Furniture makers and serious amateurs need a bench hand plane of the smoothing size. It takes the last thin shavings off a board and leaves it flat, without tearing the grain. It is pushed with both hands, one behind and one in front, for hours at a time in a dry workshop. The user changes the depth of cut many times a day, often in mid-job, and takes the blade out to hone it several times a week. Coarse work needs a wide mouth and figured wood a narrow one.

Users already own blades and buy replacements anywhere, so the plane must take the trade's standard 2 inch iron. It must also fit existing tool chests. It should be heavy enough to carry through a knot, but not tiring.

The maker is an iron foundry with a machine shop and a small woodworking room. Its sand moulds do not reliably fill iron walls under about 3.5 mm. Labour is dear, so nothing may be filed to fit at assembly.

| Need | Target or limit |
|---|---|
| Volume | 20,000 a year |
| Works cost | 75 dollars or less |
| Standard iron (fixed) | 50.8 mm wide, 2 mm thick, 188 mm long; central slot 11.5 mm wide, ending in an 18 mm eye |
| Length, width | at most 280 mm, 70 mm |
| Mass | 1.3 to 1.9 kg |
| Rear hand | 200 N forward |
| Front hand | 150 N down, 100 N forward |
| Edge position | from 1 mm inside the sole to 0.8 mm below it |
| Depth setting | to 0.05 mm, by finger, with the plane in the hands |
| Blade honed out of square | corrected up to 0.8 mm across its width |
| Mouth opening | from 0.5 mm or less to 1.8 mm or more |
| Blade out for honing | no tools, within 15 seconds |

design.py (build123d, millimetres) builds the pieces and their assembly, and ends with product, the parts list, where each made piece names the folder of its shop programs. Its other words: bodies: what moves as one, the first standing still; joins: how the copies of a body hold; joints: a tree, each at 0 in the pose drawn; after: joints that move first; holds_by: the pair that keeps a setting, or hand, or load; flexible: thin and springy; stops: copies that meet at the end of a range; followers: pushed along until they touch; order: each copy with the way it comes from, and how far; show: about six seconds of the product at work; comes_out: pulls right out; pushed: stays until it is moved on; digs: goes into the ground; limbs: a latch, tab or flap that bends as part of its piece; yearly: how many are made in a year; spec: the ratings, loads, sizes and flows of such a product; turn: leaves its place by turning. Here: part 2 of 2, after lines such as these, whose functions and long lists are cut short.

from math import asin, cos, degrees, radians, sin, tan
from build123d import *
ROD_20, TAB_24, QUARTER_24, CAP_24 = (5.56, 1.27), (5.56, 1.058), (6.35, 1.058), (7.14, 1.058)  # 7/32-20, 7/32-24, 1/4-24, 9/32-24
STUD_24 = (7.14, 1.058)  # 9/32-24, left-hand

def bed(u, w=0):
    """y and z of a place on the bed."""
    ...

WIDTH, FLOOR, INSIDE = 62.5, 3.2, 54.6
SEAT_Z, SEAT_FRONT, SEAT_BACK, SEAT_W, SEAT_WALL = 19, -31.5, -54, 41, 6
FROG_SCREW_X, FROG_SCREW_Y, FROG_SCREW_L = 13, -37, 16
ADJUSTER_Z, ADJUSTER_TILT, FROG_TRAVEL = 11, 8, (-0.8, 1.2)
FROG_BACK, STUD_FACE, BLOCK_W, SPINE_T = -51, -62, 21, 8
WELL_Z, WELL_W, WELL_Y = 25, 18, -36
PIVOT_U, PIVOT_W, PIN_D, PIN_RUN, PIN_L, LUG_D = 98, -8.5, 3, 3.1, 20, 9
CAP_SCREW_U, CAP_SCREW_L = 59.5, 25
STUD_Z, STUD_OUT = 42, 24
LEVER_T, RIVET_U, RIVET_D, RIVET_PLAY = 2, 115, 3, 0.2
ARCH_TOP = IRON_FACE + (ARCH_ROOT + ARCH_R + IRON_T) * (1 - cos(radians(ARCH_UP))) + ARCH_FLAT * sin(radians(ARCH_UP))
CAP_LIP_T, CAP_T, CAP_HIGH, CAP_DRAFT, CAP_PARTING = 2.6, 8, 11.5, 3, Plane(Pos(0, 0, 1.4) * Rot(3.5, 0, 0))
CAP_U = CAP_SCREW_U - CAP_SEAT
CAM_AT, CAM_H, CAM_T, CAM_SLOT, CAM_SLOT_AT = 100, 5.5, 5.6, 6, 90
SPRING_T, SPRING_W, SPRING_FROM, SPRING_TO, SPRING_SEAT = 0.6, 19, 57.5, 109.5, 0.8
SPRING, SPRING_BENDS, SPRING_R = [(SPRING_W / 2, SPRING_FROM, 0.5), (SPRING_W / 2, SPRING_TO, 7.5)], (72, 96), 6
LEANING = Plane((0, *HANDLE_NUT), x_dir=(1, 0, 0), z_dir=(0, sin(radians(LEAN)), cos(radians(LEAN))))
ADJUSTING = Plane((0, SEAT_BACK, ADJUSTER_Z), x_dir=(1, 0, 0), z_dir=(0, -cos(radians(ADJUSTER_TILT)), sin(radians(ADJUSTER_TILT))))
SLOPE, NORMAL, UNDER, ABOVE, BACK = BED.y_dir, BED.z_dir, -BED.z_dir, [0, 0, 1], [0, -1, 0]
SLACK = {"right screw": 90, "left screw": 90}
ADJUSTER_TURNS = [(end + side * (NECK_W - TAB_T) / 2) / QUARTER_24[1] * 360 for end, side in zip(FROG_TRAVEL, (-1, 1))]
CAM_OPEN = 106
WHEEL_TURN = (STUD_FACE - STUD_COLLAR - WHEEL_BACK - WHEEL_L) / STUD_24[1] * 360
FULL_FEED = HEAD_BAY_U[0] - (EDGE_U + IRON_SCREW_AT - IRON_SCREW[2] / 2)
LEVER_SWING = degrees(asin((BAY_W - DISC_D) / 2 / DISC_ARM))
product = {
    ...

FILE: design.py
    "joints": [
        # The frog screws are reached with the cutter off, and then come right out
        *[{"name": name, "type": "screw", "on": "body", "moves": name, "at": [side * FROG_SCREW_X, FROG_SCREW_Y, WELL_Z], "axis": [0, 0, 1], "pitch": ROD_20[1], "range": [0, 360]}
          for name, side in (("right screw", 1), ("left screw", -1))],
        {"name": "adjuster", "type": "screw", "on": "body", "moves": "adjuster", "at": ADJUSTING.origin, "axis": -ADJUSTING.z_dir, "pitch": QUARTER_24[1],
         "range": ADJUSTER_TURNS, "after": SLACK},
        {"name": "mouth", "type": "slide", "on": "body", "moves": "frog", "at": [0, FROG_SCREW_Y, SEAT_Z], "axis": [0, 1, 0], "range": FROG_TRAVEL, "after": SLACK,
         "holds_by": ["Washer-1", "Frog-1"]},
        # This screw sets the squeeze; with the lever cap off it also goes 1.5 further in
        {"name": "pressure", "type": "screw", "on": "frog", "moves": "cap screw", "at": [0, *bed(CAP_SCREW_U)], "axis": NORMAL, "pitch": CAP_24[1],
         "range": [0, (CAP_SCREW_L - ARCH_TOP - CAP_T) / CAP_24[1] * 360], "after": {"cam": 80}, "comes_out": True},
        {"name": "wheel", "type": "screw", "on": "frog", "moves": "wheel", "at": [0, STUD_FACE, STUD_Z], "axis": [0, 1, 0], "pitch": -STUD_24[1], "range": [-WHEEL_TURN, 1100]},
        {"name": "yoke", "type": "hinge", "on": "frog", "moves": "yoke", "at": [0, *bed(PIVOT_U, PIVOT_W)], "axis": [1, 0, 0], "range": [-8.5, 13.5]},
        {"name": "lateral", "type": "hinge", "on": "frog", "moves": "lever", "at": [0, *bed(RIVET_U)], "axis": NORMAL, "range": [-LEVER_SWING, LEVER_SWING], "holds_by": ["Lateral lever-1", "Frog-1"]},
        # The cutter has no pivot; it skews about where the lever cap's lip presses
        {"name": "blade", "type": "turn-slide", "on": "frog", "moves": "cutter", "at": [0, *bed(10)], "axis": SLOPE, "about": NORMAL,
         "range": {"slide": [FULL_FEED, 2.7], "turn": [-1.5, 1.5]}, "holds_by": ["Leaf spring-1", "Cap iron-1"]},
        {"name": "cam", "type": "hinge", "on": "frog", "moves": "cam", "at": [0, *bed(CAP_U + CAM_AT, ARCH_TOP + CAM_H)], "axis": [-1, 0, 0], "range": [0, CAM_OPEN],
         "holds_by": ["Cam lever-1", "leaf"]},
    ],
    "stops": [
        {"joint": "wheel", "at": -WHEEL_TURN, "between": ["Depth wheel-1", "Depth stud-1"]},
        *[{"joint": "lateral", "at": side * LEVER_SWING, "between": ["Lateral disc-1", "Frog-1"]} for side in (1, -1)],
        {"joint": "cam", "at": CAM_OPEN, "between": ["Cam lever-1", "Lever cap-1"]},
    ],
    "followers": [
        {"joint": "mouth", "between": ["Forked tab-1", "Adjusting screw-1"], "pushed": True},
        {"joint": "yoke", "between": ["Yoke-1", "Depth wheel-1"], "pushed": True},
        {"joint": "blade.slide", "between": ["Cap iron-1", "Yoke-1"], "pushed": True},
        {"joint": "blade.turn", "between": ["Blade-1", "Lateral disc-1"], "pushed": True},
        {"joint": "leaf", "between": ["leaf", "Cam lever-1"], "toward": 1},
    ],
    # The leaf bends along its whole length, not at one line
    "limbs": [{"name": "leaf", "of": "Leaf spring-1", "box": [[-SPRING_W, SPRING_BENDS[0], -5], [SPRING_W, SPRING_TO + 1, 5]],
               "at": [0, *bed(CAP_U + SPRING_BENDS[0], ARCH_TOP + SPRING_SEAT - SPRING_T / 2)], "axis": [-1, 0, 0], "range": [-1, 4.5]}],
    "digs": ["Blade-1"],

    "order": [
        {"put": ["Body-1"]},
        {"put": ["Adjusting screw-1"], "from": ADJUSTING.z_dir, "travel": 20},
        {"put": ["Knob rod-1"], "from": ABOVE, "travel": 20},
        {"put": ["Knob-1"], "from": ABOVE, "travel": 65},
        {"put": ["Barrel nut-1"], "from": ABOVE, "travel": 20},
        {"put": ["Handle-1"], "from": ABOVE, "travel": 30},
        {"put": ["Handle rod-1"], "from": LEANING.z_dir, "travel": 105},
        {"put": ["Barrel nut-2"], "from": LEANING.z_dir, "travel": 15},
        {"group": "frog", "steps": [
            {"put": ["Frog-1"]},
            {"put": ["Forked tab-1"], "from": ADJUSTING.z_dir, "travel": 10},
            {"put": ["Tab screw-1"], "from": ADJUSTING.z_dir, "travel": 15},
            # A box spanner on its hexagon screws the stud home, to 3 N m
            {"put": ["Depth stud-1"], "from": BACK, "travel": 10},
            {"put": ["Yoke-1"], "path": [[0, -7, 0], [0, 0, -4], [0, -25, 0]]},
            {"put": ["Spring pin-1"], "from": [1, 0, 0], "travel": 40},
            # The fork, swung back, is set in the groove at the stud's end, and follows the wheel in
            {"put": ["Depth wheel-1"], "from": BACK, "travel": 25},
            {"group": "lever", "steps": [
                {"put": ["Lateral lever-1"]},
                {"put": ["Lateral disc-1"], "from": NORMAL, "travel": 10},
                {"put": ["Thumb piece-1"], "from": UNDER, "travel": 10}]},
            {"put": ["@lever"], "from": NORMAL, "travel": 20},
            {"put": ["Lever rivet-1"], "from": UNDER, "travel": 15}]},
        {"put": ["@frog"], "path": [ADJUSTING.y_dir * 12, [0, 0, 50]]},
        {"put": ["Washer-1", "Washer-2"], "from": ABOVE, "travel": 30},
        {"put": ["Frog screw-1", "Frog screw-2"], "from": ABOVE, "travel": 40},
        {"put": ["Lever cap screw-1"], "from": NORMAL, "travel": 20},
        {"group": "cutter", "steps": [
            {"put": ["Cap iron-1"]},
            {"put": ["Blade-1"], "from": UNDER, "travel": 10},
            {"put": ["Cap iron screw-1"], "from": UNDER, "travel": 10}]},
        {"put": ["@cutter"], "path": [NORMAL * 2, SLOPE * 2.5, NORMAL * 3, SLOPE * 2.3, NORMAL * 25]},
        {"group": "cap", "steps": [
            {"put": ["Lever cap-1"]},
            {"put": ["Cam lever-1"], "from": SLOPE, "travel": 20},
            {"put": ["Spring pin-2"], "from": [1, 0, 0], "travel": 25},
            {"put": ["Leaf spring-1"], "from": UNDER, "travel": 10},
            {"put": ["Spring rivet-1"], "from": UNDER, "travel": 15}]},
        # The lever cap goes on with its cam open, which is then shut
        {"put": ["@cap"], "path": [SLOPE * 2.4 + (1.5, 0, 0), SLOPE * 2.8 + (0.75, 0, 0), SLOPE * 7.8 - (2.25, 0, 0), NORMAL * 20]},
    ],
    "spec": {
        "size": [WIDTH, 250, 135],
        "grams": 1620,
        "work": [{"drive": "wheel", "by": "finger", "out": "blade.slide", "travel": 4, "newtons": 170}],
        "loads": [
            {"on": "Handle-1", "newtons": 200, "way": [0, 1, 0], "at": [0, -160, 65]},
            {"on": "Knob-1", "newtons": 150, "way": [0, 0, -1]},
            {"on": "Knob-1", "newtons": 100, "way": [0, 1, 0]},
            {"joint": "wheel", "newton_metres": 0.5},
            {"joint": "lateral", "newtons": 50},
            {"joint": "cam", "newtons": 50},
        ],
    },
    "show": [
        {"move": {"cam": 80}, "seconds": 0.8},
        {"move": {"cam": 0}, "seconds": 0.8},
        {"move": {"wheel": -1200}, "seconds": 1.1},
        {"move": {"wheel": 360}, "seconds": 1.5},
        {"move": {"lateral": 15}, "seconds": 0.5},
        {"move": {"lateral": -15}, "seconds": 0.8},
        {"move": {"lateral": 0}, "seconds": 0.5},
    ],
}
